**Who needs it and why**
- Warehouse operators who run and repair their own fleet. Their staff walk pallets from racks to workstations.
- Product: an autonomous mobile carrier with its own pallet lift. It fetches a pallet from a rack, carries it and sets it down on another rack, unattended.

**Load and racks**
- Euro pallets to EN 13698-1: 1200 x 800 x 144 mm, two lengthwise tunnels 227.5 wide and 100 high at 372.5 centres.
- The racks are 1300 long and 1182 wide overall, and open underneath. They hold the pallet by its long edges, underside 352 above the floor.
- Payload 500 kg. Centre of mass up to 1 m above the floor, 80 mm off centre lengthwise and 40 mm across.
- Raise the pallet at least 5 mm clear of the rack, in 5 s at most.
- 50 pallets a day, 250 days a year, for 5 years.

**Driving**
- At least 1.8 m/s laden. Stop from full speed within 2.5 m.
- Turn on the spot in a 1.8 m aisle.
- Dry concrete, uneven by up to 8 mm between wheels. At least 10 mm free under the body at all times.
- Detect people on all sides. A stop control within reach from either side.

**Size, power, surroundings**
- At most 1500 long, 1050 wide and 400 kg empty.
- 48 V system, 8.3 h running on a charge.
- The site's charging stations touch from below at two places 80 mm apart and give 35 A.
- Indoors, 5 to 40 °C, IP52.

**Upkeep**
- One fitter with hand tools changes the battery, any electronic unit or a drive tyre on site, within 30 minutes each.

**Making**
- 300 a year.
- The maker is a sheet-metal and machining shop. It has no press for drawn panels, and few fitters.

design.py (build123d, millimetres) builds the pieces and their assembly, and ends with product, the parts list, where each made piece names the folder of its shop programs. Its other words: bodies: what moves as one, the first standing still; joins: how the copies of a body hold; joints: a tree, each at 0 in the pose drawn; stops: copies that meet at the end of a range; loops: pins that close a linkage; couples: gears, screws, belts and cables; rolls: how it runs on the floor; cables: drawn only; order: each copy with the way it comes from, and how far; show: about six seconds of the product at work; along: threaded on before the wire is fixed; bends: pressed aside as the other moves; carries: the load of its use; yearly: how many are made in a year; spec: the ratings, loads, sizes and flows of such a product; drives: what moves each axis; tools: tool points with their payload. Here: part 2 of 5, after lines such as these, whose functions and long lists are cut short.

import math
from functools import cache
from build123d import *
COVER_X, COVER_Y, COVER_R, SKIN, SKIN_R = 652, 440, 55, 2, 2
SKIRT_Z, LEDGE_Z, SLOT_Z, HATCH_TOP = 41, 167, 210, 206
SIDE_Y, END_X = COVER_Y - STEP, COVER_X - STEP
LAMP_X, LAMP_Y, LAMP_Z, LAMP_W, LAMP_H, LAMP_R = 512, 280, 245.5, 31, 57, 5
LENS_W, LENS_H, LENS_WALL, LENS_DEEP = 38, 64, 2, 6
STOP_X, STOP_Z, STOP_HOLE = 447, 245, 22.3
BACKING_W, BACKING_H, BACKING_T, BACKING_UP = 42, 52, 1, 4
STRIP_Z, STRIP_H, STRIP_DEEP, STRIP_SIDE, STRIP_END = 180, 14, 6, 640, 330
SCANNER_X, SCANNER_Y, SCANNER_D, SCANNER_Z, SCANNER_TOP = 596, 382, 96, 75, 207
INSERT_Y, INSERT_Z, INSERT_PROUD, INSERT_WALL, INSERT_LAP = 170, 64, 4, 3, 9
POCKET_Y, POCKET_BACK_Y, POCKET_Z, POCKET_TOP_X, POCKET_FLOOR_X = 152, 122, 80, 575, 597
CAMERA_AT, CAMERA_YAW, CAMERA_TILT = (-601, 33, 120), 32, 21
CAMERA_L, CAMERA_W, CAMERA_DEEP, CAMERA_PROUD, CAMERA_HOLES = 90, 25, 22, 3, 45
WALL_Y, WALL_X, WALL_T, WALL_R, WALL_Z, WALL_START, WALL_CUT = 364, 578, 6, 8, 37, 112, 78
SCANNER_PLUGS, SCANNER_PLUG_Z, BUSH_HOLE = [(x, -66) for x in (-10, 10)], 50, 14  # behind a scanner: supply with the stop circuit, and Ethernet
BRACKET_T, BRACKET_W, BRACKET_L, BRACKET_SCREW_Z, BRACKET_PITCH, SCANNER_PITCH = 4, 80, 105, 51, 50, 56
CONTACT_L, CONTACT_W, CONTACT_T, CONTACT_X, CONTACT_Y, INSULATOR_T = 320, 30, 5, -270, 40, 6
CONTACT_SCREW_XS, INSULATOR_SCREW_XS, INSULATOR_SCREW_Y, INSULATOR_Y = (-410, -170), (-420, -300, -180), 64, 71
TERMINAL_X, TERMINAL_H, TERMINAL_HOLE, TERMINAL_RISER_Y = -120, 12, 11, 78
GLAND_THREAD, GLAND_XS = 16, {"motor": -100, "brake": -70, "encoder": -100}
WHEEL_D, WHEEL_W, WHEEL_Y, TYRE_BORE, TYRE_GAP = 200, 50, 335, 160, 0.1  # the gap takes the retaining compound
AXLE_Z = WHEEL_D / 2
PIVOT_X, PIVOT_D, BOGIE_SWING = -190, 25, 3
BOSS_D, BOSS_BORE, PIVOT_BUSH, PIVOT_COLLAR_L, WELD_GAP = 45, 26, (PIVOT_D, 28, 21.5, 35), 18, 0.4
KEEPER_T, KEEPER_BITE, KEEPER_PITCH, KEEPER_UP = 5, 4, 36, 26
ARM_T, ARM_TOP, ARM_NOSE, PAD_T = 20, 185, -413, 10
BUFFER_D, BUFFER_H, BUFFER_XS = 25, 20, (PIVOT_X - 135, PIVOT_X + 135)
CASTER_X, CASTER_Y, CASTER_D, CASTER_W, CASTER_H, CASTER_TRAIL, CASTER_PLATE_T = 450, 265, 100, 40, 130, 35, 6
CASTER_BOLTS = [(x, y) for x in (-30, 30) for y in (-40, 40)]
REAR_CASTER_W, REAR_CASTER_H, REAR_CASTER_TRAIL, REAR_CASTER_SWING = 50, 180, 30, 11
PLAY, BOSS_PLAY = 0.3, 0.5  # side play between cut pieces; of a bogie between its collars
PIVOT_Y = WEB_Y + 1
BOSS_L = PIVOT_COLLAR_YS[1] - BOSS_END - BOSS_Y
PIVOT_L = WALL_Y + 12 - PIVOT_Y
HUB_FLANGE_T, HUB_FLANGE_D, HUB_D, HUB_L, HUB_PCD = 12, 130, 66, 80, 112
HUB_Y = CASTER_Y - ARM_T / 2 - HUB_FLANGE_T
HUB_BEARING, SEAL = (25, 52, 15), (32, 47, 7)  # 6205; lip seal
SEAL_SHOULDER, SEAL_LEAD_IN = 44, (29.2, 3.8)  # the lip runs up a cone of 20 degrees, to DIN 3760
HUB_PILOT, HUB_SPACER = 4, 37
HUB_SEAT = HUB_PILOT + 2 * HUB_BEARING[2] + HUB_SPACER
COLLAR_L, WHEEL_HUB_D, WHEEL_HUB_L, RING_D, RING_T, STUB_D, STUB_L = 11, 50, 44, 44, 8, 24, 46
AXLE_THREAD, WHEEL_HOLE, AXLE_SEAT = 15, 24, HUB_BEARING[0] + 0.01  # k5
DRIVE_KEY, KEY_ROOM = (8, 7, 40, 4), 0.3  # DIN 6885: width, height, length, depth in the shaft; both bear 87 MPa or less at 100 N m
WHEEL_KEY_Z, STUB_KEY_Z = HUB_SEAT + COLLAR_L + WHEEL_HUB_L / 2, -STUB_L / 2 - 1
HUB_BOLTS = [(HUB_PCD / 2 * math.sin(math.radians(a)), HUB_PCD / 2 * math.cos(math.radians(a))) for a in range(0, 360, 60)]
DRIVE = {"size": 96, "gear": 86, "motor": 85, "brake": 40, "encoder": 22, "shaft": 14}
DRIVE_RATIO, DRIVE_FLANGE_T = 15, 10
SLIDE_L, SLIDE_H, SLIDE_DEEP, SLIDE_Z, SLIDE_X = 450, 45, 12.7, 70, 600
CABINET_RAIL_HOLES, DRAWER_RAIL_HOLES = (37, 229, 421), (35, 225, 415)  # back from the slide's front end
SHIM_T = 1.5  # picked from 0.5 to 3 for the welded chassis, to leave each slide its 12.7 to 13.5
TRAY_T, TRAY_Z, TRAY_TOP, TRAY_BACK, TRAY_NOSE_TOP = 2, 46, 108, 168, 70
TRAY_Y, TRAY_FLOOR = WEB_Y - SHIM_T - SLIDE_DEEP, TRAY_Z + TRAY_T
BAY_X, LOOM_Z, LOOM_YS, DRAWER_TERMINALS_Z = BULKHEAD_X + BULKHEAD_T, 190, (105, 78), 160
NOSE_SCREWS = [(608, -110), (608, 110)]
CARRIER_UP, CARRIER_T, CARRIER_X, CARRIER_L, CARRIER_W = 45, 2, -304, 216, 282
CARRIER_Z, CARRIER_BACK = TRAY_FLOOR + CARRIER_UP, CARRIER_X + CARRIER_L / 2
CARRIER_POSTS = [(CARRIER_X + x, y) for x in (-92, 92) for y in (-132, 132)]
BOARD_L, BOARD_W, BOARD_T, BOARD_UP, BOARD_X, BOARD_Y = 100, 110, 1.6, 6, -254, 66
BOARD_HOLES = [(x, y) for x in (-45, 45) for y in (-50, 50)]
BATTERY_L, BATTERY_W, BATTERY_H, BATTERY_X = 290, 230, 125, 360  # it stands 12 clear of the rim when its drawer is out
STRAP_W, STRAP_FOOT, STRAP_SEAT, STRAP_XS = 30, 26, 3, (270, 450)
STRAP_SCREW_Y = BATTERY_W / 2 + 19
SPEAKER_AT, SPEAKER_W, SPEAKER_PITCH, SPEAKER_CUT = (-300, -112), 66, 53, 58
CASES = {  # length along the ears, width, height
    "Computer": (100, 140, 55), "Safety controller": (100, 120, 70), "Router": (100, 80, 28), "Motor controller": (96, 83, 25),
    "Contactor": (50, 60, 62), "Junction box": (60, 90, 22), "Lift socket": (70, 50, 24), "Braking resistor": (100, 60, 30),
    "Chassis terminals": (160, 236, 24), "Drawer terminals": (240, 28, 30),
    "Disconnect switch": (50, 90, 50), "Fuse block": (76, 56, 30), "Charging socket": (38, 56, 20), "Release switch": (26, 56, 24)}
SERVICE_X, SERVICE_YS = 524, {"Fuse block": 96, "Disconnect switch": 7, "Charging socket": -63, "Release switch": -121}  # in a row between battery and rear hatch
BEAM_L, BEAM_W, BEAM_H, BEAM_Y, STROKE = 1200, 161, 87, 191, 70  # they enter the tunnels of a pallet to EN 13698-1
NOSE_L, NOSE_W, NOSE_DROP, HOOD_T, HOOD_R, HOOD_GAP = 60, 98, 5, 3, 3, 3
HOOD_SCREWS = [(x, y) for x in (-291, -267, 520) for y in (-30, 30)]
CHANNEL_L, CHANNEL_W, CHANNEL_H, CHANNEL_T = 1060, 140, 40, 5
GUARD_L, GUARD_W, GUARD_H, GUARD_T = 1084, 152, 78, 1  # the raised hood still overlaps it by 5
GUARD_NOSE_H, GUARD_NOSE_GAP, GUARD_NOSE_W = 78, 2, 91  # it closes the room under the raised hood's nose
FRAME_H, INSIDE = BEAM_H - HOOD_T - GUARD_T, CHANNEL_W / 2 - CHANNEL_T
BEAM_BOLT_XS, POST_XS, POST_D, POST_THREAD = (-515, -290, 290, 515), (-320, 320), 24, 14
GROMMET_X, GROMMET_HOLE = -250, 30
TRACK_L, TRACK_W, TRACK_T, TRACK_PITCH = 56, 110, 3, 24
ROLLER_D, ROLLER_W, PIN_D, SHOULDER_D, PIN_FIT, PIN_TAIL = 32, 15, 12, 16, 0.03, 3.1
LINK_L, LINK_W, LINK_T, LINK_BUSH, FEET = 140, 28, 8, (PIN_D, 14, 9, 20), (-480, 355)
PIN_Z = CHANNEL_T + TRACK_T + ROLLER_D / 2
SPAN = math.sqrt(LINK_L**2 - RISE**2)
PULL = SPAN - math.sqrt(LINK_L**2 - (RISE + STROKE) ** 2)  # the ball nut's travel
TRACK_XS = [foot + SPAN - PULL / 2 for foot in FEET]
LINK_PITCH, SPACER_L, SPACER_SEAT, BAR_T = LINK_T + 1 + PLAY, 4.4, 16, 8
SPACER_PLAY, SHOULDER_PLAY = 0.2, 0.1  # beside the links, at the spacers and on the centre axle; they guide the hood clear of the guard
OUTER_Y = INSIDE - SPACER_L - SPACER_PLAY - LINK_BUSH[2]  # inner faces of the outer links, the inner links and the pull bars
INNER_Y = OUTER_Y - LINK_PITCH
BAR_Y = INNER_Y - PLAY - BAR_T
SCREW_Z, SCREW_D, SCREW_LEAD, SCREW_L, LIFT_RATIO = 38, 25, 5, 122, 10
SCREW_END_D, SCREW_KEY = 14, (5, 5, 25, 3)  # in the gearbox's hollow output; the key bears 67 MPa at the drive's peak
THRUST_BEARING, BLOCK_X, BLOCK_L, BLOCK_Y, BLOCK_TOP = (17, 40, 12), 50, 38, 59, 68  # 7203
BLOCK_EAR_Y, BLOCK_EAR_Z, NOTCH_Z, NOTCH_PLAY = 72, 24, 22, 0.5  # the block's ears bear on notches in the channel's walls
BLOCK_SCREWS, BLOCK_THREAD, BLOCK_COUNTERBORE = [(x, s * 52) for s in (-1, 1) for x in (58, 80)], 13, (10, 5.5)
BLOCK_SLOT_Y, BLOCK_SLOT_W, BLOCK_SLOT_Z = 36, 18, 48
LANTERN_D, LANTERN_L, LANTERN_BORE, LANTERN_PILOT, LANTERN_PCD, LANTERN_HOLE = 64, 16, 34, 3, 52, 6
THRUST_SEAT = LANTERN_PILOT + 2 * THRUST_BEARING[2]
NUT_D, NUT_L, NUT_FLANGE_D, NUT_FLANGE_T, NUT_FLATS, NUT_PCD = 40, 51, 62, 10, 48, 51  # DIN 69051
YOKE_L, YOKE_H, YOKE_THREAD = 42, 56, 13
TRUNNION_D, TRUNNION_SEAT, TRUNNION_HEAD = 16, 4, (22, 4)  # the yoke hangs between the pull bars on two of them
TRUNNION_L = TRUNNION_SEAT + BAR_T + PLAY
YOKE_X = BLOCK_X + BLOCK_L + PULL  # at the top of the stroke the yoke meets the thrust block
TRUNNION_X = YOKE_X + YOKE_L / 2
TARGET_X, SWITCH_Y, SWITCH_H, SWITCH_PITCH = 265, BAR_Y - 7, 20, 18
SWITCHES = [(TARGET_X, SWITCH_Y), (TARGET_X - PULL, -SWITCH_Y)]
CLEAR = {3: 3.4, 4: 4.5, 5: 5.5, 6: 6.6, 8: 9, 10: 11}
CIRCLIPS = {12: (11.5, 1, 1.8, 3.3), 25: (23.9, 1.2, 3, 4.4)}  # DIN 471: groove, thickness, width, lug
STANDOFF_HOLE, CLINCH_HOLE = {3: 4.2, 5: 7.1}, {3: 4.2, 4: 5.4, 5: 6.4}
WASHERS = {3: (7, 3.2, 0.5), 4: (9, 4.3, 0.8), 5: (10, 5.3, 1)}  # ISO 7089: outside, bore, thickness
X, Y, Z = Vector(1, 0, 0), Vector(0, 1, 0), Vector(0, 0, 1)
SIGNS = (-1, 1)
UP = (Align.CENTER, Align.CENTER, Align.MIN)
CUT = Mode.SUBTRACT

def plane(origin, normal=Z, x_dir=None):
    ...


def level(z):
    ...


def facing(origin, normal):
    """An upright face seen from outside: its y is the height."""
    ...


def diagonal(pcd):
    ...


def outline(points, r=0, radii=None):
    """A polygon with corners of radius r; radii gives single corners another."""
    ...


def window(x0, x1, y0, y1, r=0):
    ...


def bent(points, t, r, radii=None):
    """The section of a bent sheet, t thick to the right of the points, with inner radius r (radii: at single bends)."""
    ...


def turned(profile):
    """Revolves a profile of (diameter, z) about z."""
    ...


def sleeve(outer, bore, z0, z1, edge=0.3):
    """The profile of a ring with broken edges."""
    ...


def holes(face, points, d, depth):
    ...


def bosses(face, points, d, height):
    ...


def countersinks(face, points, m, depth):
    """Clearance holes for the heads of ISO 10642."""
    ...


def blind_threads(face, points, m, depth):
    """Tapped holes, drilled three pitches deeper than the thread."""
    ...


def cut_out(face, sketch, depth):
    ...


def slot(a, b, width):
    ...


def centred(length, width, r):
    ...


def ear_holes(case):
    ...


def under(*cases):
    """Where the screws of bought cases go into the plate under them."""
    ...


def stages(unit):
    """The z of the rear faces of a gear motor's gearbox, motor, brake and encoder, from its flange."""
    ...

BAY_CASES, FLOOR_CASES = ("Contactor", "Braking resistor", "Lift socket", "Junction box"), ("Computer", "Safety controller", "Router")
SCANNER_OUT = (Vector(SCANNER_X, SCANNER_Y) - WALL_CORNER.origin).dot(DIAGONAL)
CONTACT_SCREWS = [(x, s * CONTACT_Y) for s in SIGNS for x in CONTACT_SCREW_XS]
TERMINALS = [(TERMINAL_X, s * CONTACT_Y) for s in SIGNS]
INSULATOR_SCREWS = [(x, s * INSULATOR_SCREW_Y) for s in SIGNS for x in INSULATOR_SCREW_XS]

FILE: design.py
def camera_face(s):
    """The plane of a camera's seat: z is its line of sight, x its long way, upward."""
    yaw, tilt = math.radians(CAMERA_YAW), math.radians(CAMERA_TILT)
    level_sight = Vector(-math.cos(yaw), s * math.sin(yaw))
    return plane((CAMERA_AT[0], s * CAMERA_AT[1], CAMERA_AT[2]), level_sight * math.cos(tilt) + Z * math.sin(tilt), Z * math.cos(tilt) - level_sight * math.sin(tilt))


def camera_pocket(grow, front, top):
    """The recess round the cameras' wedge, grown by a wall."""
    slope = (POCKET_FLOOR_X - POCKET_TOP_X) / (LEDGE_Z - POCKET_Z)
    with BuildPart() as wedge:
        with Locations((-END_X, 0, AXLE_Z)):
            Box(200, 300, 200)
        for s in SIGNS:
            split(bisect_by=camera_face(s).offset(-grow), keep=Keep.BOTTOM)
    with BuildPart() as pocket:
        extrude(Plane.YZ.offset(front) * window(-POCKET_Y - grow, POCKET_Y + grow, POCKET_Z - grow, 2 * LEDGE_Z, 14 + grow), amount=80)
        split(bisect_by=level(top), keep=Keep.BOTTOM)
        split(bisect_by=plane((-POCKET_FLOOR_X, 0, POCKET_Z), (-1, 0, slope)).offset(-grow))
        for s in SIGNS:
            split(bisect_by=plane((-POCKET_TOP_X, s * POCKET_BACK_Y, 0), (POCKET_BACK_Y - POCKET_Y, -s * 48, 0)).offset(-grow))
        add(wedge.part, mode=CUT)
    return pocket.part


def camera_outline(grow):
    return slot(((CAMERA_W - CAMERA_L) / 2, 0), ((CAMERA_L - CAMERA_W) / 2, 0), CAMERA_W + 2 * grow)


CAMERA_SCREWS, CAMERA_LEAD = [(s * CAMERA_HOLES / 2, 0) for s in SIGNS], (0, 0)


def make_camera_insert():
    front, top, sunk = -END_X - INSERT_PROUD, LEDGE_Z + SKIN, CAMERA_DEEP - CAMERA_PROUD
    half, back, eaves = INSERT_Y - INSERT_LAP - PLAY, INSERT_WALL - POCKET_TOP_X, -WALL_X - 5
    with BuildPart() as insert:
        extrude(Plane.YZ.offset(front) * window(-INSERT_Y, INSERT_Y, INSERT_Z, top, 2), amount=INSERT_PROUD)
        for s in SIGNS:  # laps on the hatch's ledge
            extrude(level(LEDGE_Z) * window(-END_X, eaves, s * half, s * INSERT_Y), amount=SKIN)
        extrude(level(top) * window(-END_X, back, -half, half), amount=-INSERT_WALL)  # the lid over the wedge and round the recess
        add(camera_pocket(INSERT_WALL, -END_X, top))
        add(camera_pocket(0, front - 1, top + 1), mode=CUT)
        extrude(level(top) * window(eaves, back, -half, half), amount=-INSERT_WALL)  # the light rail is bonded on here
        for s in SIGNS:
            extrude(camera_face(s).offset(-0.5) * camera_outline(2.3), amount=-sunk - INSERT_WALL + 0.5)
        for s in SIGNS:
            cut_out(camera_face(s).offset(CAMERA_DEEP), camera_outline(0.3), CAMERA_DEEP + sunk)
            holes(camera_face(s).offset(-sunk), CAMERA_SCREWS, CLEAR[3], 2 * INSERT_WALL)
            holes(camera_face(s).offset(-sunk), [CAMERA_LEAD], 13, 2 * INSERT_WALL)
    return insert.part


def lens_body():
    """The lens with its hollow filled; z = 0 is the band's inner face."""
    with BuildPart() as lens:
        with BuildSketch(level(-LENS_DEEP)):
            RectangleRounded(LENS_W, LENS_H, LAMP_R)
        extrude(amount=LENS_DEEP, taper=1.5)
        with BuildSketch():
            RectangleRounded(LAMP_W - 0.5, LAMP_H - 0.5, LAMP_R)
        extrude(amount=SKIN + 0.6, taper=2)
    return lens.part


def make_signal_lens():
    with BuildPart() as lens:
        add(lens_body())
        with BuildSketch(level(-LENS_DEEP)):
            RectangleRounded(LENS_W - 2 * LENS_WALL, LENS_H - 2 * LENS_WALL, LAMP_R - LENS_WALL)
        extrude(amount=LENS_DEEP - LENS_WALL, taper=1.5, mode=CUT)
        with BuildSketch(level(-LENS_WALL)):
            RectangleRounded(LAMP_W - 2 * LENS_WALL, LAMP_H - 2 * LENS_WALL, LAMP_R - LENS_WALL)
        extrude(amount=SKIN + 0.6, taper=2, mode=CUT)
    return lens.part


def make_lamp_board():
    with BuildPart() as board:
        with BuildSketch():
            RectangleRounded(LENS_W, LENS_H, LAMP_R)
        extrude(amount=BOARD_T)
    return board.part


def make_stop_backing():
    with BuildPart() as backing:
        extrude(window(-BACKING_W / 2, BACKING_W / 2, BACKING_UP - BACKING_H / 2, BACKING_UP + BACKING_H / 2, 4), amount=BACKING_T)
        holes(level(BACKING_T), [(0, 0)], STOP_HOLE, BACKING_T)
    return backing.part


def diffuser_section():
    half, wall = STRIP_H / 2, 1.5
    line = [(-half, 0), (-half, STRIP_DEEP), (half, STRIP_DEEP), (half, 0)]
    return bent(line, wall, 1)


def diffuser(length):
    with BuildPart() as strip:
        extrude(Plane.YZ * diffuser_section(), amount=length / 2, both=True)
    return strip.part


def make_side_diffuser():
    return diffuser(STRIP_SIDE)


def make_end_diffuser():
    return diffuser(STRIP_END)


def make_scanner_bracket():
    """y points out from the wall."""
    with BuildPart() as bracket:
        extrude(Plane.YZ * bent([(0, WALL_Z + 2), (0, SCANNER_Z), (BRACKET_L, SCANNER_Z)], BRACKET_T, BRACKET_T), amount=BRACKET_W / 2, both=True)
        holes(facing((0, BRACKET_T, 0), Y), [(s * BRACKET_PITCH / 2, BRACKET_SCREW_Z) for s in SIGNS], 7.5, BRACKET_T)  # room to level the scan plane
        holes(level(SCANNER_Z), [(s * SCANNER_PITCH / 2, SCANNER_OUT) for s in SIGNS], CLEAR[6], BRACKET_T)
    return bracket.part


def make_charging_contact():
    with BuildPart() as contact:
        extrude(window(CONTACT_X - CONTACT_L / 2, CONTACT_X + CONTACT_L / 2, -CONTACT_W / 2, CONTACT_W / 2, 6), amount=CONTACT_T)
        countersinks(plane((0, 0, 0), -Z, X), [(x, 0) for x in (*CONTACT_SCREW_XS, TERMINAL_X)], 5, CONTACT_T)
    return contact.part


def make_insulator():
    half, top = CONTACT_L / 2 + 8, level(INSULATOR_T)
    with BuildPart() as plate:
        extrude(window(CONTACT_X - half, CONTACT_X + half, -INSULATOR_Y, INSULATOR_Y, 10), amount=INSULATOR_T)
        holes(top, INSULATOR_SCREWS, CLEAR[4], INSULATOR_T)
        holes(top, CONTACT_SCREWS, CLEAR[5], INSULATOR_T)
        holes(top, TERMINALS, TERMINAL_HOLE, INSULATOR_T)  # the terminal posts seat on the copper
    return plate.part


# ================================================================ drawers
def tray(s):
    """A drawer that pulls out towards s along x; its nose butts on the hatch."""
    side, nose = Plane.XZ.offset(TRAY_Y), END_X - SKIN
    with BuildPart() as drawer:
        line = [(TRAY_Y, TRAY_TOP), (TRAY_Y, TRAY_Z), (-TRAY_Y, TRAY_Z), (-TRAY_Y, TRAY_TOP)]
        extrude(Plane.YZ.offset(s * TRAY_BACK) * bent(line, TRAY_T, TRAY_T), amount=nose - TRAY_BACK, dir=s * X)
        cut_out(side, window(s * SLIDE_X, s * (nose + 10), TRAY_NOSE_TOP, TRAY_TOP + 10, 6), 2 * TRAY_Y)
        holes(side, [(s * (SLIDE_X - x), SLIDE_Z) for x in DRAWER_RAIL_HOLES], CLINCH_HOLE[4], 2 * TRAY_Y)
        holes(level(TRAY_FLOOR), [(s * x, y) for x, y in NOSE_SCREWS], STANDOFF_HOLE[5], TRAY_T)
    return drawer.part


def make_rail_shim():
    """It lies between a web and its slide; x = 0 is the slide's front end."""
    with BuildPart() as shim:
        extrude(window(-SLIDE_L, WALL_X - WALL_T - SLIDE_X, -SLIDE_H / 2, SLIDE_H / 2, 3), amount=SHIM_T)
        holes(level(SHIM_T), [(-x, 0) for x in CABINET_RAIL_HOLES], CLEAR[4], SHIM_T)
    return shim.part


SPEAKER_SCREWS = [(SPEAKER_AT[0] + s * SPEAKER_PITCH / 2, SPEAKER_AT[1] + s * SPEAKER_PITCH / 2) for s in SIGNS]
STRAP_SCREWS = [(x, s * STRAP_SCREW_Y) for x in STRAP_XS for s in SIGNS]
BOARD_POSTS = [(BOARD_X + x, s * BOARD_Y + y) for s in SIGNS for x, y in BOARD_HOLES]


def make_electronics_drawer():
    floor = level(TRAY_FLOOR)
    with BuildPart() as drawer:
        add(tray(-1))
        holes(floor, under(*FLOOR_CASES), CLINCH_HOLE[4], TRAY_T)
        holes(floor, CARRIER_POSTS, CLEAR[4], TRAY_T)
        holes(floor, [SPEAKER_AT], SPEAKER_CUT, TRAY_T)
        holes(floor, SPEAKER_SCREWS, CLINCH_HOLE[3], TRAY_T)
    return drawer.part


def make_battery_drawer():
    floor = level(TRAY_FLOOR)
    with BuildPart() as drawer:
        add(tray(1))
        holes(floor, under(*SERVICE_YS), CLINCH_HOLE[4], TRAY_T)
        holes(floor, STRAP_SCREWS, CLINCH_HOLE[5], TRAY_T)
    return drawer.part


def make_carrier_plate():
    """Its back is bent up for the drawer's terminals."""
    top, up = level(CARRIER_T), DRAWER_TERMINALS_Z - CARRIER_Z
    back, half = facing((CARRIER_BACK - CARRIER_T, 0, up), -X), CASES["Drawer terminals"][1] / 2
    with BuildPart() as plate:
        line = [(CARRIER_BACK, up + half), (CARRIER_BACK, 0), (CARRIER_BACK - CARRIER_L, 0)]
        extrude(Plane.XZ * bent(line, CARRIER_T, CARRIER_T), amount=CARRIER_W / 2, both=True)
        cut_out(back, window(-110, 110, 14 - up, -half - 4, 8), CARRIER_T)  # the air passes to the outlets
        holes(back, ear_holes("Drawer terminals"), CLINCH_HOLE[4], CARRIER_T)
        holes(top, CARRIER_POSTS, CLEAR[4], CARRIER_T)
        holes(top, under("Motor controller"), CLINCH_HOLE[4], CARRIER_T)
        holes(top, BOARD_POSTS, STANDOFF_HOLE[3], CARRIER_T)
    return plate.part


def make_battery_strap():
    y, top = BATTERY_W / 2 + 0.5 + TRAY_T, BATTERY_H - STRAP_SEAT + TRAY_T
    with BuildPart() as strap:
        line = [(-y - STRAP_FOOT, TRAY_T), (-y, TRAY_T), (-y, top), (y, top), (y, TRAY_T), (y + STRAP_FOOT, TRAY_T)]
        extrude(Plane.YZ * bent(line, TRAY_T, TRAY_T), amount=STRAP_W / 2, both=True)
        holes(level(TRAY_T), [(0, s * STRAP_SCREW_Y) for s in SIGNS], CLEAR[6], TRAY_T)
    return strap.part


def drawer_board():
    with BuildPart() as board:
        with BuildSketch():
            RectangleRounded(BOARD_L, BOARD_W, 2)
        extrude(amount=BOARD_T)
        holes(level(BOARD_T), BOARD_HOLES, 3.2, BOARD_T)
    return board.part


def make_power_board():
    return drawer_board()


def make_light_board():
    return drawer_board()


# ================================================================ bogie and wheel hub
def make_bogie_arm():
    """It lies flat: x forward of the wheel's axis is negative, y is up."""
    nose, belly, top, face = ARM_NOSE, CASTER_H + PAD_T - AXLE_Z, ARM_TOP - AXLE_Z, level(ARM_T)
    with BuildPart() as arm:
        points = [(nose, belly), (-330, belly), (PIVOT_X - 36, -40), (-40, -68), (38, -68), (69, -37), (69, top - 38), (31, top), (nose, top)]
        extrude(outline(points, 30, {0: 0, 8: 15}), amount=ARM_T)
        holes(face, [(0, 0)], HUB_D, ARM_T)
        holes(face, HUB_BOLTS_ON_ARM, 8, ARM_T)
        holes(face, [(PIVOT_X, 0)], BOSS_D + WELD_GAP, ARM_T)
        holes(face, [(-112, 10), (-255, 38)], 50, ARM_T)
    return arm.part


HUB_BOLTS_ON_ARM = [(y, x) for x, y in HUB_BOLTS]


def make_caster_pad():
    with BuildPart() as pad:
        extrude(outline([(-50, -56), (50, -56), (100, -24), (100, 24), (50, 56), (-50, 56)], 8), amount=PAD_T)
        holes(level(PAD_T), CASTER_BOLTS, 10, PAD_T)
    return pad.part


def make_pivot_boss():
    _, seat, length, _ = PIVOT_BUSH
    half = [(BOSS_BORE, length), (seat, length), (seat, 0.8), (seat + 1.6, 0), (BOSS_D - 2, 0), (BOSS_D, 1)]
    with BuildPart() as boss:
        turned(half + [(d, BOSS_L - z) for d, z in half[::-1]])
    return boss.part


PIVOT_FIT, KEEPER_SLOT = 0.04, WALL_Y - PIVOT_Y - PLAY


def make_pivot_pin():
    d = PIVOT_D - PIVOT_FIT
    with BuildPart() as pin:
        turned([(0, 0), (d - 2, 0), (d, 1), (d, PIVOT_L - 1), (d - 2, PIVOT_L), (0, PIVOT_L)])
        with Locations((PIVOT_D / 2 - KEEPER_BITE, 0, KEEPER_SLOT)):
            Box(PIVOT_D, PIVOT_D, KEEPER_T + 2 * PLAY, align=(Align.MIN, Align.CENTER, Align.MIN), mode=CUT)
    return pin.part


def make_keeper():
    with BuildPart() as keeper:
        extrude(window(-30, 30, PIVOT_D / 2 - KEEPER_BITE + PLAY, KEEPER_UP + 11, 3), amount=KEEPER_T)
        holes(level(KEEPER_T), [(s * KEEPER_PITCH / 2, KEEPER_UP) for s in SIGNS], CLEAR[6], KEEPER_T)
    return keeper.part


def make_hub_housing():
    seat, seal, stop, d = HUB_BEARING[1], SEAL[1], HUB_L - SEAL[2], HUB_D - 0.04
    with BuildPart() as housing:
        turned([(seat, 1), (seat + 2, 0), (HUB_FLANGE_D - 2, 0), (HUB_FLANGE_D, 1), (HUB_FLANGE_D, HUB_FLANGE_T), (d, HUB_FLANGE_T),
                (d, HUB_L - 1), (d - 2, HUB_L), (seal + 1, HUB_L), (seal, HUB_L - 0.5), (seal, stop), (SEAL_SHOULDER, stop), (SEAL_SHOULDER, HUB_SEAT), (seat, HUB_SEAT)])
        holes(level(HUB_FLANGE_T), HUB_BOLTS, CLEAR[8], HUB_FLANGE_T)
    return housing.part


def keyway(key, shaft, z):
    """A closed keyway on the +x side of a shaft along z."""
    width, _, length, deep = key
    cut_out(plane((shaft / 2, 0, z), X, Z), slot(((width - length) / 2, 0), ((length - width) / 2, 0), width), deep)


def hub_keyway(key, bore):
    """How far a hub's keyway reaches from the axis."""
    _, height, _, deep = key
    return bore / 2 + height - deep + KEY_ROOM


def make_wheel_axle():
    d, collar, stub = HUB_BEARING[0], SEAL[0], STUB_D - 0.02
    groove, clip, *_ = CIRCLIPS[d]
    seat, end = HUB_SEAT + COLLAR_L, HUB_SEAT + COLLAR_L + WHEEL_HUB_L - 0.5
    with BuildPart() as axle:
        turned([(0, -STUB_L), (stub - 2, -STUB_L), (stub, 1 - STUB_L), (stub, 0), (AXLE_SEAT, 0.5), (AXLE_SEAT, HUB_PILOT - clip - 0.1), (groove, HUB_PILOT - clip - 0.1),
                (groove, HUB_PILOT), (AXLE_SEAT, HUB_PILOT), (AXLE_SEAT, HUB_SEAT), (collar, HUB_SEAT), (collar, seat - SEAL_LEAD_IN[1]), (SEAL_LEAD_IN[0], seat),
                (AXLE_SEAT, seat), (AXLE_SEAT, end - 1), (d - 2, end), (0, end)])
        keyway(DRIVE_KEY, d, WHEEL_KEY_Z)
        keyway(DRIVE_KEY, STUB_D, STUB_KEY_Z)
        blind_threads(level(end), [(0, 0)], 8, AXLE_THREAD)
    return axle.part


def make_inner_spacer():
    with BuildPart() as spacer:
        turned(sleeve(31, HUB_BEARING[0] + 0.5, 0, HUB_SPACER))
    return spacer.part


def make_outer_spacer():
    with BuildPart() as spacer:
        turned(sleeve(HUB_BEARING[1] - 0.2, 46, 0, HUB_SPACER))
    return spacer.part


WHEEL_DISH = HUB_Y + HUB_SEAT + COLLAR_L - (WHEEL_Y - WHEEL_W / 2)
WHEEL_FACE, WHEEL_KEYWAY = WHEEL_DISH + WHEEL_HUB_L, hub_keyway(DRIVE_KEY, HUB_BEARING[0])


def make_wheel_centre():
    rim, bore, out, face = TYRE_BORE - TYRE_GAP, HUB_BEARING[0], TYRE_BORE - 24, WHEEL_FACE
    with BuildPart() as wheel:
        turned([(out + 6, 0), (rim - 2, 0), (rim, 1), (rim, WHEEL_W - 1), (rim - 2, WHEEL_W), (WHEEL_HUB_D, WHEEL_W), (WHEEL_HUB_D, face - 1), (WHEEL_HUB_D - 2, face),
                (bore + 1, face), (bore, face - 0.5), (bore, WHEEL_DISH + 0.5), (bore + 1, WHEEL_DISH), (out, WHEEL_DISH)])
        cut_out(level(face), window(0, WHEEL_KEYWAY, -DRIVE_KEY[0] / 2, DRIVE_KEY[0] / 2), face)
        with PolarLocations(46, 6, 30):
            Cylinder(WHEEL_HOLE / 2, WHEEL_W, align=UP, mode=CUT)
    return wheel.part


def make_wheel_ring():
    with BuildPart() as ring:
        turned([(0, 0), (RING_D - 1, 0), (RING_D, 0.5), (RING_D, RING_T - 1), (RING_D - 2, RING_T), (0, RING_T)])
        countersinks(level(RING_T), [(0, 0)], 8, RING_T)
    return ring.part


# ================================================================ lift beam
def channel():
    """It lies open upward; the upper one is turned over in place."""
    half = CHANNEL_W / 2
    with BuildPart() as frame:
        extrude(Plane.YZ * bent([(half, CHANNEL_H), (half, 0), (-half, 0), (-half, CHANNEL_H)], CHANNEL_T, CHANNEL_T), amount=CHANNEL_L / 2, both=True)
        holes(Plane.XZ.offset(half), [(x, PIN_Z) for x in FEET], SPACER_SEAT, CHANNEL_W)
        holes(level(CHANNEL_T), TRACK_SCREWS, 4, CHANNEL_T)
    return frame.part


TRACK_SCREWS = [(x, s * TRACK_PITCH / 2) for x in TRACK_XS for s in SIGNS]
SWITCH_SCREWS = [(x + s * SWITCH_PITCH / 2, y) for x, y in SWITCHES for s in SIGNS]


def make_lower_channel():
    floor = level(CHANNEL_T)
    with BuildPart() as frame:
        add(channel())
        cut_out(Plane.XZ.offset(CHANNEL_W / 2), window(BLOCK_X - NOTCH_PLAY, BLOCK_X + BLOCK_L, NOTCH_Z, 2 * CHANNEL_H, 1.5), CHANNEL_W)
        countersinks(plane((0, 0, 0), -Z, X), BLOCK_SCREWS, 6, CHANNEL_T)
        holes(floor, [(x, 0) for x in BEAM_BOLT_XS], CLEAR[6], CHANNEL_T)
        holes(floor, [(GROMMET_X, 0)], GROMMET_HOLE, CHANNEL_T)
        holes(floor, SWITCH_SCREWS, 3, CHANNEL_T)
        countersinks(plane((0, 0, 0), -Z, X), [(x, 0) for x in POST_XS], 5, CHANNEL_T)
    return frame.part


def make_upper_channel():
    with BuildPart() as frame:
        add(channel())
        holes(level(CHANNEL_T), [(x, 0) for x in BEAM_BOLT_XS], 15, CHANNEL_T)  # the driver reaches the beam's bolts
        holes(level(CHANNEL_T), HOOD_SCREWS, 4, CHANNEL_T)
    return frame.part


def make_lift_guard():
    """A tray under the lower channel; it keeps fingers out of the scissors when the beam is up."""
    side, end, floor = GUARD_W / 2, GUARD_L / 2, level(GUARD_T)
    with BuildPart() as guard:
        extrude(Plane.YZ * bent([(side, GUARD_H), (side, 0), (-side, 0), (-side, GUARD_H)], GUARD_T, GUARD_T), amount=end - 4, both=True)
        extrude(Plane.XZ * bent([(end, GUARD_H), (end, 0), (-end, 0), (-end, GUARD_H)], GUARD_T, GUARD_T), amount=side - 4, both=True)
        holes(floor, [(x, 0) for x in BEAM_BOLT_XS], CLEAR[6], GUARD_T)
        holes(floor, [(GROMMET_X, 0)], GROMMET_HOLE + 10, GUARD_T)
    return guard.part


def make_guard_nose():
    """It follows the inside of the hood's nose; x = 0 is the guard's end."""
    tip, root = (BEAM_L / 2 - HOOD_T - GUARD_NOSE_GAP - GUARD_L / 2, GUARD_NOSE_W / 2), (0.46 * GUARD_T, GUARD_W / 2 - 4)
    with BuildPart() as nose:
        extrude(bent([root, tip, (tip[0], -tip[1]), (root[0], -root[1])], GUARD_T, HOOD_R), amount=GUARD_NOSE_H)
    return nose.part


def make_track_plate():
    with BuildPart() as track:
        extrude(window(-TRACK_L / 2, TRACK_L / 2, -TRACK_W / 2, TRACK_W / 2, 3), amount=TRACK_T)
        holes(level(TRACK_T), [(0, s * TRACK_PITCH / 2) for s in SIGNS], CLEAR[4], TRACK_T)
    return track.part


def make_rest_post():
    height = FRAME_H - 2 * CHANNEL_T
    with BuildPart() as post:
        turned([(0, 0), (POST_D - 1, 0), (POST_D, 0.5), (POST_D, height - 1), (POST_D - 2, height), (0, height)])
        blind_threads(plane((0, 0, 0), -Z, X), [(0, 0)], 5, POST_THREAD)
    return post.part


def make_scissor_link():
    with BuildPart() as link:
        extrude(slot((0, 0), (LINK_L, 0), LINK_W), amount=LINK_T)
        holes(level(LINK_T), [(x, 0) for x in (0, LINK_L / 2, LINK_L)], LINK_BUSH[1], LINK_T)
    return link.part


def lift_pin(shoulder, clip):
    """A pin along z with a circlip groove outside each `clip`, and a thicker middle between the shoulders."""
    d, (groove, thick, *_) = PIN_D - PIN_FIT, CIRCLIPS[PIN_D]
    end = clip + PIN_TAIL
    half = [(SHOULDER_D, shoulder), (d, shoulder)] if shoulder else []
    half += [(d, clip), (groove, clip), (groove, clip + thick + 0.1), (d, clip + thick + 0.1), (d, end - 1), (d - 2, end), (0, end)]
    with BuildPart() as pin:
        turned([(dia, -z) for dia, z in half[::-1]] + half)
    return pin.part


CLIP_PLAY = 0.2
WALL_CLIP, OUTER_CLIP = CHANNEL_W / 2 + CLIP_PLAY, OUTER_Y + LINK_PITCH - PLAY + CLIP_PLAY
LOWER_ROLLER_Y, UPPER_ROLLER_Y = BAR_Y - PLAY - ROLLER_W, OUTER_Y - PLAY - ROLLER_W


def make_fixed_pin():
    return lift_pin(0, WALL_CLIP)


def make_centre_axle():
    return lift_pin(INNER_Y - SHOULDER_PLAY, OUTER_CLIP)


def make_lower_axle():
    return lift_pin(LOWER_ROLLER_Y, OUTER_Y)


def make_upper_axle():
    return lift_pin(UPPER_ROLLER_Y, OUTER_CLIP)


def pin_spacer(length):
    """Its spigot is pressed into a channel's wall, whose inner face is z = 0; its bore guides and carries a fixed pin."""
    bore, spigot, outer = PIN_D + 0.05, SPACER_SEAT + 0.03, LINK_BUSH[3]
    with BuildPart() as spacer:
        turned([(bore, 0.5 - length), (bore + 1, -length), (outer - 1, -length), (outer, 0.5 - length), (outer, 0), (spigot, 0), (spigot, CHANNEL_T - 0.5),
                (spigot - 1, CHANNEL_T), (bore + 1, CHANNEL_T), (bore, CHANNEL_T - 0.5)])
    return spacer.part


def make_short_spacer():
    return pin_spacer(SPACER_L)


def make_long_spacer():
    return pin_spacer(SPACER_L + LINK_PITCH)

def make_pull_bar():
    """It lies flat, y up from the line of the lower pins. It pulls the rear scissor and pushes the front one; its slots slide on the fixed pins."""
    face, eye = level(BAR_T), LINK_W / 2
    middle, yoke = (FEET[0] + SPAN + 40, FEET[1] - 50), SCREW_Z - PIN_Z
    with BuildPart() as bar:
        extrude(window(FEET[0], FEET[1] + SPAN, -11, 8), amount=BAR_T)
        extrude(outline([(middle[0] - 25, -11), (middle[1] + 25, -11), (middle[1] + 25, 8), (middle[1], 16), (YOKE_X + 70, 16), (YOKE_X + YOKE_L, yoke + 14),
                         (YOKE_X + 6, yoke + 14), (YOKE_X - 2, 16), (middle[0], 16), (middle[0] - 25, 8)]), amount=BAR_T)
        for foot in FEET:
            travel = (foot - 1.5, 0), (foot + PULL + 1.5, 0)
            extrude(slot(*travel, LINK_W), amount=BAR_T)
            bosses(level(0), [(foot + SPAN, 0)], 2 * eye, BAR_T)
            cut_out(face, slot(*travel, PIN_D + 0.6), BAR_T)
        holes(face, [(foot + SPAN, 0) for foot in FEET], PIN_D, BAR_T)
        holes(face, [(TRUNNION_X, yoke)], TRUNNION_D, BAR_T)
        cut_out(face, slot((TARGET_X, -20), (TARGET_X, -9), 12), BAR_T)  # the end switches see this notch
    return bar.part


def block_outline():
    """Seen along the screw, from its axis."""
    half = [(BLOCK_Y, CHANNEL_T), (BLOCK_Y, BLOCK_EAR_Z), (BLOCK_EAR_Y, BLOCK_EAR_Z), (BLOCK_EAR_Y, CHANNEL_H), (BLOCK_Y, CHANNEL_H), (BLOCK_Y, BLOCK_TOP)]
    return outline([(s * y, z - SCREW_Z) for s in (1, -1) for y, z in half[::s]], 0, dict.fromkeys((1, 4, 7, 10), 9))


BLOCK_FOOT = plane((0, CHANNEL_T - SCREW_Z, 0), -Y, X)
BLOCK_THREADS = [(y, x - BLOCK_X) for x, y in BLOCK_SCREWS]


def make_thrust_block():
    top = level(BLOCK_L)
    with BuildPart() as block:
        extrude(block_outline(), amount=BLOCK_L)
        for s in SIGNS:
            cut_out(top, slot((s * BLOCK_SLOT_Y, -50), (s * BLOCK_SLOT_Y, BLOCK_SLOT_Z - SCREW_Z - BLOCK_SLOT_W / 2), BLOCK_SLOT_W), BLOCK_L)
        blind_threads(BLOCK_FOOT, BLOCK_THREADS, 6, BLOCK_THREAD)
        holes(top, [(0, 0)], LANTERN_BORE, BLOCK_L)
        holes(level(THRUST_SEAT), [(0, 0)], THRUST_BEARING[1], THRUST_SEAT)
        holes(top, diagonal(LANTERN_PCD), CLEAR[5], BLOCK_L)
        holes(top, diagonal(LANTERN_PCD), *BLOCK_COUNTERBORE)
        chamfer([e for e in block.edges().filter_by(GeomType.CIRCLE).group_by(Axis.Z)[0] if abs(e.radius - THRUST_BEARING[1] / 2) < 0.01], 0.5)
    return block.part


def make_nut_yoke():
    with BuildPart() as yoke:
        extrude(window(-BAR_Y, BAR_Y, -YOKE_H / 2, YOKE_H / 2, 3), amount=YOKE_L)
        holes(level(YOKE_L), [(0, 0)], NUT_D, YOKE_L)
        chamfer([e for e in yoke.edges().filter_by(GeomType.CIRCLE).group_by(Axis.Z)[-1] if abs(e.radius - NUT_D / 2) < 0.01], 0.5)
        blind_threads(level(YOKE_L), diagonal(NUT_PCD), 6, YOKE_THREAD)
        for s in SIGNS:
            side = plane((s * BAR_Y, 0, YOKE_L / 2), s * X, Z)
            holes(side, [(0, 0)], 8, BAR_Y)
            holes(side, [(0, 0)], TRUNNION_D, TRUNNION_SEAT)
    return yoke.part


def make_trunnion():
    """z = 0 is the floor of its seat in the yoke, which takes the thrust off its screw."""
    d, (head, high) = TRUNNION_D - PIN_FIT, TRUNNION_HEAD
    with BuildPart() as trunnion:
        turned([(CLEAR[8], 0), (d - 1, 0), (d, 0.5), (d, TRUNNION_L), (head, TRUNNION_L), (head, TRUNNION_L + high - 0.5), (head - 1, TRUNNION_L + high), (CLEAR[8], TRUNNION_L + high)])
    return trunnion.part


def make_lantern():
    """Between gearbox and thrust block; its pilot clamps the bearings' outer rings."""
    pilot, end = THRUST_BEARING[1], LANTERN_L + LANTERN_PILOT
    with BuildPart() as lantern:
        turned([(pilot + 1, 0), (LANTERN_D - 1, 0), (LANTERN_D, 0.5), (LANTERN_D, LANTERN_L), (pilot - 0.04, LANTERN_L), (pilot - 0.04, end - 0.5), (pilot - 1, end),
                (LANTERN_BORE, end), (LANTERN_BORE, LANTERN_PILOT + 1), (pilot, LANTERN_PILOT + 1), (pilot, 0.5)])
        holes(level(LANTERN_L), diagonal(LANTERN_PCD), LANTERN_HOLE, LANTERN_L)
    return lantern.part


HOOD_X = BEAM_L / 2 - NOSE_L
NOSE_SLOPE = math.atan(NOSE_DROP / (NOSE_L - 1))


def make_hood():
    """The top runs on into both noses, bent down."""
    half, flat = BEAM_W / 2, BEAM_W / 2 - HOOD_T - HOOD_R
    fold, run = HOOD_X + 1, math.hypot(NOSE_L - 1, NOSE_DROP)
    tip = (fold + 4 * math.cos(NOSE_SLOPE), BEAM_H - 4 * math.sin(NOSE_SLOPE))
    with BuildPart() as hood:
        extrude(Plane.YZ * bent([(-half, HOOD_GAP), (-half, BEAM_H), (half, BEAM_H), (half, HOOD_GAP)], HOOD_T, HOOD_R), amount=HOOD_X, both=True)
        extrude(Plane.XZ * bent([(-tip[0], tip[1]), (-fold, BEAM_H), (fold, BEAM_H), tip], HOOD_T, HOOD_R), amount=flat, both=True)
        for s in SIGNS:
            lid = plane((s * fold, 0, BEAM_H), (s * math.sin(NOSE_SLOPE), 0, math.cos(NOSE_SLOPE)), (s * math.cos(NOSE_SLOPE), 0, -math.sin(NOSE_SLOPE)))
            extrude(lid * outline([(3, -flat), (11, -flat), (run, -NOSE_W / 2), (run, NOSE_W / 2), (11, flat), (3, flat)], 0, {2: 6, 3: 6}), amount=-HOOD_T)
        countersinks(level(BEAM_H), HOOD_SCREWS, 4, HOOD_T)
    return hood.part


def make_hood_nose():
    """The tapered sides and the end face; x = 0 is the end of the hood's sides."""
    leg = Vector(NOSE_L, (NOSE_W - BEAM_W) / 2)
    root = Vector(0, BEAM_W / 2) + leg.normalized() * 1.7
    low = BEAM_H - NOSE_DROP - HOOD_T / math.cos(NOSE_SLOPE)
    straight = leg.length - 1.7 - 5
    with BuildPart() as nose:
        line = [(root.X, root.Y), (NOSE_L, NOSE_W / 2), (NOSE_L, -NOSE_W / 2), (root.X, -root.Y)]
        extrude(level(HOOD_GAP) * bent(line, HOOD_T, HOOD_R), amount=low - HOOD_GAP)
        for s in SIGNS:  # the sides rise under the sloping top
            way = Vector(leg.X, s * leg.Y).normalized()
            face = plane((root.X, s * root.Y, low), way.cross(Z), way)
            rise = (NOSE_L - root.X) * math.tan(NOSE_SLOPE)
            extrude(face * outline([(0, 0), (straight, 0), (straight, rise - straight * way.X * math.tan(NOSE_SLOPE)), (0, rise)]), amount=s * HOOD_T)
    return nose.part


# ================================================================ bought parts, to their catalogue sizes
CAP_HEADS = {3: (5.5, 2.5), 4: (7, 3), 5: (8.5, 4), 6: (10, 5), 8: (13, 6), 10: (16, 8)}  # head, key
BUTTON_HEADS = {3: 5.7, 4: 7.6, 5: 9.5, 6: 10.5, 8: 14}


def thread_of(standard):
    d, length = standard.split()[1].lstrip("M").split("x")
    return float(d), float(length)


@cache
def make_screw(standard):
    kind, (d, length) = standard.split()[0], thread_of(standard)
    tip = [(0, -length), (0.8 * d, -length), (d, 0.1 * d - length)]
    with BuildPart() as screw:
        if kind == "ISO4762":
            (head, key), top, deep = CAP_HEADS[d], d, 0.55 * d
            turned([*tip, (d, 0), (head, 0), (head, 0.9 * d), (head - 0.2 * d, d), (0, d)])
        elif kind == "ISO7380":
            head, key, top, deep = BUTTON_HEADS[d], CAP_HEADS[d][1] * 0.8, 0.55 * d, 0.33 * d
            turned([*tip, (d, 0), (head, 0), (head, 0.08 * d), (0.88 * head, 0.25 * d), (0.52 * head, top), (0, top)])
        elif kind == "ISO10642":
            key, top, deep = CAP_HEADS[d][1] * 0.8, 0, 0.44 * d
            turned([*tip, (d, -0.62 * d), (2.24 * d, 0), (0, 0)])
        else:
            key, top, deep = 0.7 * d, 0.83 * d, 0.4 * d
            turned([(0, -length), (0.2 * d, -length), (d, 0.8 * d - length), (d, 0), (1.9 * d, 0), (1.9 * d, 0.48 * d), (1.24 * d, top), (0, top)])
        with BuildSketch(level(top)):
            RegularPolygon(key / 2, 6, major_radius=False)
        extrude(amount=-deep, mode=CUT)
    return screw.part


@cache
def hexagon(flats, bore, z0, z1):
    with BuildPart() as nut:
        with BuildSketch(level(z0)):
            RegularPolygon(flats / 2, 6, major_radius=False)
            Circle(bore / 2, mode=CUT)
        extrude(amount=z1 - z0)
    return nut.part


@cache
def ring(outer, bore, z0, z1):
    with BuildPart() as part:
        turned([(bore, z0), (outer, z0), (outer, z1), (bore, z1)])
    return part.part


def revolved(profile):
    with BuildPart() as part:
        turned(profile)
    return part.part


def make_washer(thread_size):
    outer, bore, thick = WASHERS[thread_size]
    return ring(outer, bore, 0, thick)


def make_clinch_nut(m):
    body, high = {3: (6.3, 1.5), 4: (7.9, 2), 5: (8.7, 2)}[m]
    return revolved([(m, -0.9), (CLINCH_HOLE[m], -0.9), (CLINCH_HOLE[m], 0), (body, 0), (body, high), (m, high)])


def make_buffer_nut():
    with BuildPart() as nut:
        add(hexagon(10, 6, 0, 5.2))
        turned([(6, 5.2), (9.4, 5.2), (8, 7), (6, 7)])
    return nut.part


LUG_B, LUG_T, LUG_END, LUG_TUBE = 9.5, 1.7, 18.25, 5.5


def make_cable_lug():
    with BuildPart() as lug:
        extrude(slot((0, 0), (7, 0), LUG_B), amount=LUG_T)
        holes(level(LUG_T), [(0, 0)], 5.3, LUG_T)
        bosses(Plane.YZ.offset(LUG_END - 8), [(0, LUG_TUBE / 2)], LUG_TUBE, 8)
    return lug.part


@cache
def make_circlip(shaft):
    groove, thick, wide, lug = CIRCLIPS[shaft]
    with BuildPart() as clip:
        with BuildSketch():
            with Locations((0, 0.2 * wide)):
                Circle(groove / 2 + 0.8 * wide)
            with Locations((0, -(groove + lug) / 2 + 1)):
                Rectangle(3 * lug, lug + 2)
            Circle(groove / 2, mode=CUT)
            Rectangle(lug, groove, align=(Align.CENTER, Align.MAX), mode=CUT)
        extrude(amount=thick)
    return clip.part


@cache
def make_bush(bore, outer, length, flange):
    wall = (outer - bore) / 2
    return revolved([(bore, wall - length), (outer, wall - length), (outer, 0), (flange, 0), (flange, wall), (bore, wall)])


def make_inner_ring(bore, outer, width):
    return revolved(sleeve(bore + 0.32 * (outer - bore), bore, 0, width, 0.6))


def make_outer_ring(bore, outer, width):
    """With its balls and seals."""
    inner, lip = bore + 0.32 * (outer - bore) + 0.1, outer - 0.3 * (outer - bore)
    return revolved([(inner, 0.5), (lip, 0.5), (lip, 0), (outer - 1.2, 0), (outer, 0.6), (outer, width - 0.6), (outer - 1.2, width), (lip, width), (lip, width - 0.5), (inner, width - 0.5)])


def make_roller_core():
    return revolved([(PIN_D, 0.3), (PIN_D + 0.6, 0), (24, 0), (24, 1.5), (18, 1.5), (18, ROLLER_W - 1.5), (24, ROLLER_W - 1.5), (24, ROLLER_W), (PIN_D + 0.6, ROLLER_W), (PIN_D, ROLLER_W - 0.3)])


def make_roller_tyre():
    half = [(18.06, 1.6), (24.2, 1.6), (24.2, 0.5), (ROLLER_D, 0.5)]
    return revolved(half + [(d, ROLLER_W - z) for d, z in half[::-1]])


def make_seal():
    bore, outer, width = SEAL
    return revolved([(bore, 1), (bore + 4, 1), (bore + 4, width - 2), (outer - 4, width - 2), (outer - 4, 0), (outer, 0), (outer, width), (bore + 2, width), (bore, 3)])


def make_key(width, height, length, _):
    with BuildPart() as key:
        with BuildSketch():
            SlotOverall(length, width)
        extrude(amount=height)
    return key.part


def make_tyre():
    with BuildPart() as tyre:
        turned([(TYRE_BORE, 0), (WHEEL_D, 0), (WHEEL_D, WHEEL_W), (TYRE_BORE, WHEEL_W)])
        fillet([e for e in tyre.edges().filter_by(GeomType.CIRCLE) if e.radius > WHEEL_D / 2 - 1], 5)
    return tyre.part


def make_buffer():
    return revolved([(0, -18), (6, -18), (6, 0), (BUFFER_D, 0), (BUFFER_D, BUFFER_H - 2), (BUFFER_D - 4, BUFFER_H), (0, BUFFER_H)])


def make_grommet():
    lip, bore = GROMMET_HOLE + 3, GROMMET_HOLE - 6
    return revolved([(bore, -2), (lip, -2), (lip, 0), (GROMMET_HOLE, 0), (GROMMET_HOLE, CHANNEL_T), (lip, CHANNEL_T), (lip, CHANNEL_T + 2), (bore, CHANNEL_T + 2)])


def make_cable_bush():
    """Its membrane closes round the cable."""
    return revolved([(BUSH_HOLE - 3, -WALL_T), (BUSH_HOLE - 0.6, -WALL_T), (BUSH_HOLE + 0.6, 1 - WALL_T), (BUSH_HOLE + 0.6, 0), (BUSH_HOLE + 3, 0), (BUSH_HOLE + 3, 1.5),
                     (5, 1.5), (5, 0.5), (BUSH_HOLE - 3, 0.5)])


def make_gland():
    with BuildPart() as gland:
        turned([(10, -8), (GLAND_THREAD, -8), (GLAND_THREAD, 3.5), (15.2, 3.5), (15.2, 5.5), (21.2, 5.5), (21.2, 19), (15.2, 25), (10, 25)])
        add(hexagon(19, 10, 0, 3.5))
    return gland.part


CASTER_CROWN, CASTER_AXLE = -19, plane((CASTER_TRAIL, 0, CASTER_D / 2 - CASTER_H), Y, X)


def make_caster_plate(length, width, bolts):
    with BuildPart() as plate:
        extrude(centred(length, width, 8), amount=-CASTER_PLATE_T)
        holes(level(0), bolts, CLEAR[10], CASTER_PLATE_T)
        turned([(0, -1), (66, -1), (66, CASTER_CROWN + 0.1), (20, CASTER_CROWN + 0.1), (20, CASTER_CROWN - 6.1), (32, CASTER_CROWN - 6.1), (32, CASTER_CROWN - 9), (0, CASTER_CROWN - 9)])
    return plate.part


def make_caster_fork():
    axle, inside = CASTER_AXLE.origin, CASTER_W / 2 + 2
    with BuildPart() as fork:
        extrude(Plane.XZ * outline([(-33, CASTER_CROWN), (-33, CASTER_CROWN - 8), (axle.X - 9, axle.Z - 16), (axle.X + 16, axle.Z - 16), (36, CASTER_CROWN)], 0, {2: 12, 3: 12}), amount=inside + 6, both=True)
        cut_out(Plane.YZ.offset(70), window(-inside, inside, -CASTER_H, CASTER_CROWN - 6, 3), 140)
        holes(level(0), [(0, 0)], 20.1, -CASTER_CROWN + 7)
        with Locations(CASTER_AXLE.location):
            Cylinder(7.5, 2 * inside + 12)
        for s in SIGNS:
            add(CASTER_AXLE.location * hexagon(19, 1, s * (inside + 6), s * (inside + 9.5)))
    return fork.part


def make_caster_wheel(width):
    side = width / 2
    half = [(15.1, side + 1.8), (30, side + 1.8), (34, side - 8), (72, side - 8), (76, side), (CASTER_D - 6, side), (CASTER_D, side - 3)]
    return revolved(half + [(d, -z) for d, z in half[::-1]])


# A rear caster's wheel runs in a link, which swings in the fork against a spring; a pin in a slot ends the swing both ways.
REAR_AXLE, REAR_PIVOT = plane((REAR_CASTER_TRAIL, 0, CASTER_D / 2 - REAR_CASTER_H), Y, X), plane((-34, 0, -95), Y, X)
REAR_LINK_Y, REAR_PIN, REAR_PIN_UP = REAR_CASTER_W / 2 + 7, 10, 32
REAR_SPRING_D, REAR_SPRING_BORE, REAR_SPRING_X, REAR_SPRING_SEATS = 40, 13.5, 37, (-70, CASTER_CROWN - 6)


def make_rear_caster_fork():
    inside, swing, pivot, seat = REAR_LINK_Y + PLAY, math.radians(REAR_CASTER_SWING), REAR_PIVOT.origin, REAR_SPRING_SEATS[1]
    with BuildPart() as fork:
        extrude(Plane.XZ * outline([(-52, CASTER_CROWN), (-52, -110), (-16, -110), (-16, -60), (58, seat - 2), (58, CASTER_CROWN)], 0, {1: 15, 2: 15, 3: 15}), amount=inside + 6, both=True)
        cut_out(Plane.YZ.offset(70), window(-inside, inside, -REAR_CASTER_H, seat, 3), 140)
        ends = [(pivot.X - REAR_PIN_UP * math.sin(a), pivot.Z + REAR_PIN_UP * math.cos(a)) for a in (0, swing)]
        cut_out(Plane.XZ.offset(2 * inside), slot(*ends, REAR_PIN + 0.2), 4 * inside)
        holes(level(0), [(0, 0)], 20.1, -CASTER_CROWN + 7)
        bosses(level(seat - 6), [(REAR_SPRING_X, 0)], REAR_SPRING_BORE - 0.5, 6)
        with Locations(REAR_PIVOT.location):
            Cylinder(7.5, 2 * inside + 12)
        for s in SIGNS:
            add(REAR_PIVOT.location * hexagon(19, 1, s * (inside + 6), s * (inside + 9.5)))
    return fork.part


def make_rear_caster_link():
    inside, pivot, seat = REAR_CASTER_W / 2 + 2, REAR_PIVOT.origin, REAR_SPRING_SEATS[0]
    with BuildPart() as link:
        extrude(Plane.XZ * outline([(-48, -52), (-48, -108), (24, -145), (46, -145), (58, seat), (-8, seat), (-22, -52)], 8, {4: 2}), amount=REAR_LINK_Y, both=True)
        cut_out(Plane.YZ.offset(70), window(-inside, inside, -REAR_CASTER_H, seat - 6, 3), 140)
        cut_out(level(0), window(-70, 0, -inside, inside), REAR_CASTER_H)
        holes(REAR_PIVOT.offset(REAR_LINK_Y), [(0, 0)], 15.1, 2 * REAR_LINK_Y)
        bosses(level(seat), [(REAR_SPRING_X, 0)], REAR_SPRING_BORE - 0.5, 6)
        with Locations(REAR_AXLE.location):
            Cylinder(7.5, 2 * REAR_LINK_Y)
        for s in SIGNS:
            bosses(plane((pivot.X, s * REAR_LINK_Y, pivot.Z + REAR_PIN_UP), s * Y), [(0, 0)], REAR_PIN, 6)
            add(REAR_AXLE.location * hexagon(19, 1, s * REAR_LINK_Y, s * (REAR_LINK_Y + 3.5)))
    return link.part


def make_rear_caster_spring():
    """It is drawn a little into both seats; free, it is 2.5 longer than they are apart."""
    return ring(REAR_SPRING_D, REAR_SPRING_BORE, REAR_SPRING_SEATS[0] - PLAY, REAR_SPRING_SEATS[1] + PLAY)


# A gear motor lies along -z from its flange: planetary gearbox, motor, spring-applied brake and encoder, sold as one unit.
def casing(unit, z0, z1, less=0):
    size = unit["size"] - less
    with BuildSketch(level(z0)) as section:
        if unit is DRIVE:
            Circle(size / 2)
        else:
            RectangleRounded(size, size, 8)
    extrude(section.sketch, amount=z1 - z0)


def make_gearbox(unit):
    gear, size = stages(unit)[0], unit["size"]
    with BuildPart() as box:
        casing(unit, gear, 0)
        if unit is DRIVE:
            turned([(0, -DRIVE_FLANGE_T), (HUB_FLANGE_D, -DRIVE_FLANGE_T), (HUB_FLANGE_D, 0), (HUB_BEARING[1] - 0.04, 0), (HUB_BEARING[1] - 0.04, HUB_PILOT), (0, HUB_PILOT)])
            holes(level(0), HUB_BOLTS, CLEAR[8], DRIVE_FLANGE_T)
            holes(level(HUB_PILOT), [(0, 0)], 44, HUB_PILOT + 1)
        else:
            bosses(level(0), [(0, 0)], THRUST_BEARING[1] - 0.04, LANTERN_PILOT)
            holes(level(0), diagonal(LANTERN_PCD), 5, 14)
        holes(level(HUB_PILOT), [(0, 0)], 0.4 * size + 0.06, HUB_PILOT - gear - 6)  # the output's bearings
        holes(level(gear / 2), [(0, 0)], 0.8 * size, -gear / 2 - 6)  # the ring gear
        holes(level(gear + 6), [(0, 0)], unit["shaft"] + 6, 6)
    return box.part


def make_gearbox_output(unit):
    """The planet carrier with its planets and its keyed hollow output."""
    gear, size = stages(unit)[0], unit["size"]
    planet = (0.8 * size - unit["shaft"]) / 2 - 0.4
    bore, deep, key = (STUB_D, STUB_L + 2, DRIVE_KEY) if unit is DRIVE else (SCREW_END_D, 32, SCREW_KEY)
    with BuildPart() as carrier:
        turned([(0, gear / 2 - 6), (0.74 * size, gear / 2 - 6), (0.74 * size, gear / 2 - 0.1), (0.4 * size, gear / 2 - 0.1), (0.4 * size, -1), (0, -1)])
        with Locations(level(gear + 6.1).location):
            with PolarLocations((0.8 * size + unit["shaft"]) / 4, 3):
                Cylinder(planet / 2, -gear / 2 - 12, align=UP)
        holes(level(0), [(0, 0)], bore, deep)
        cut_out(level(0), window(0, hub_keyway(key, bore), -key[0] / 2, key[0] / 2), deep)
    return carrier.part
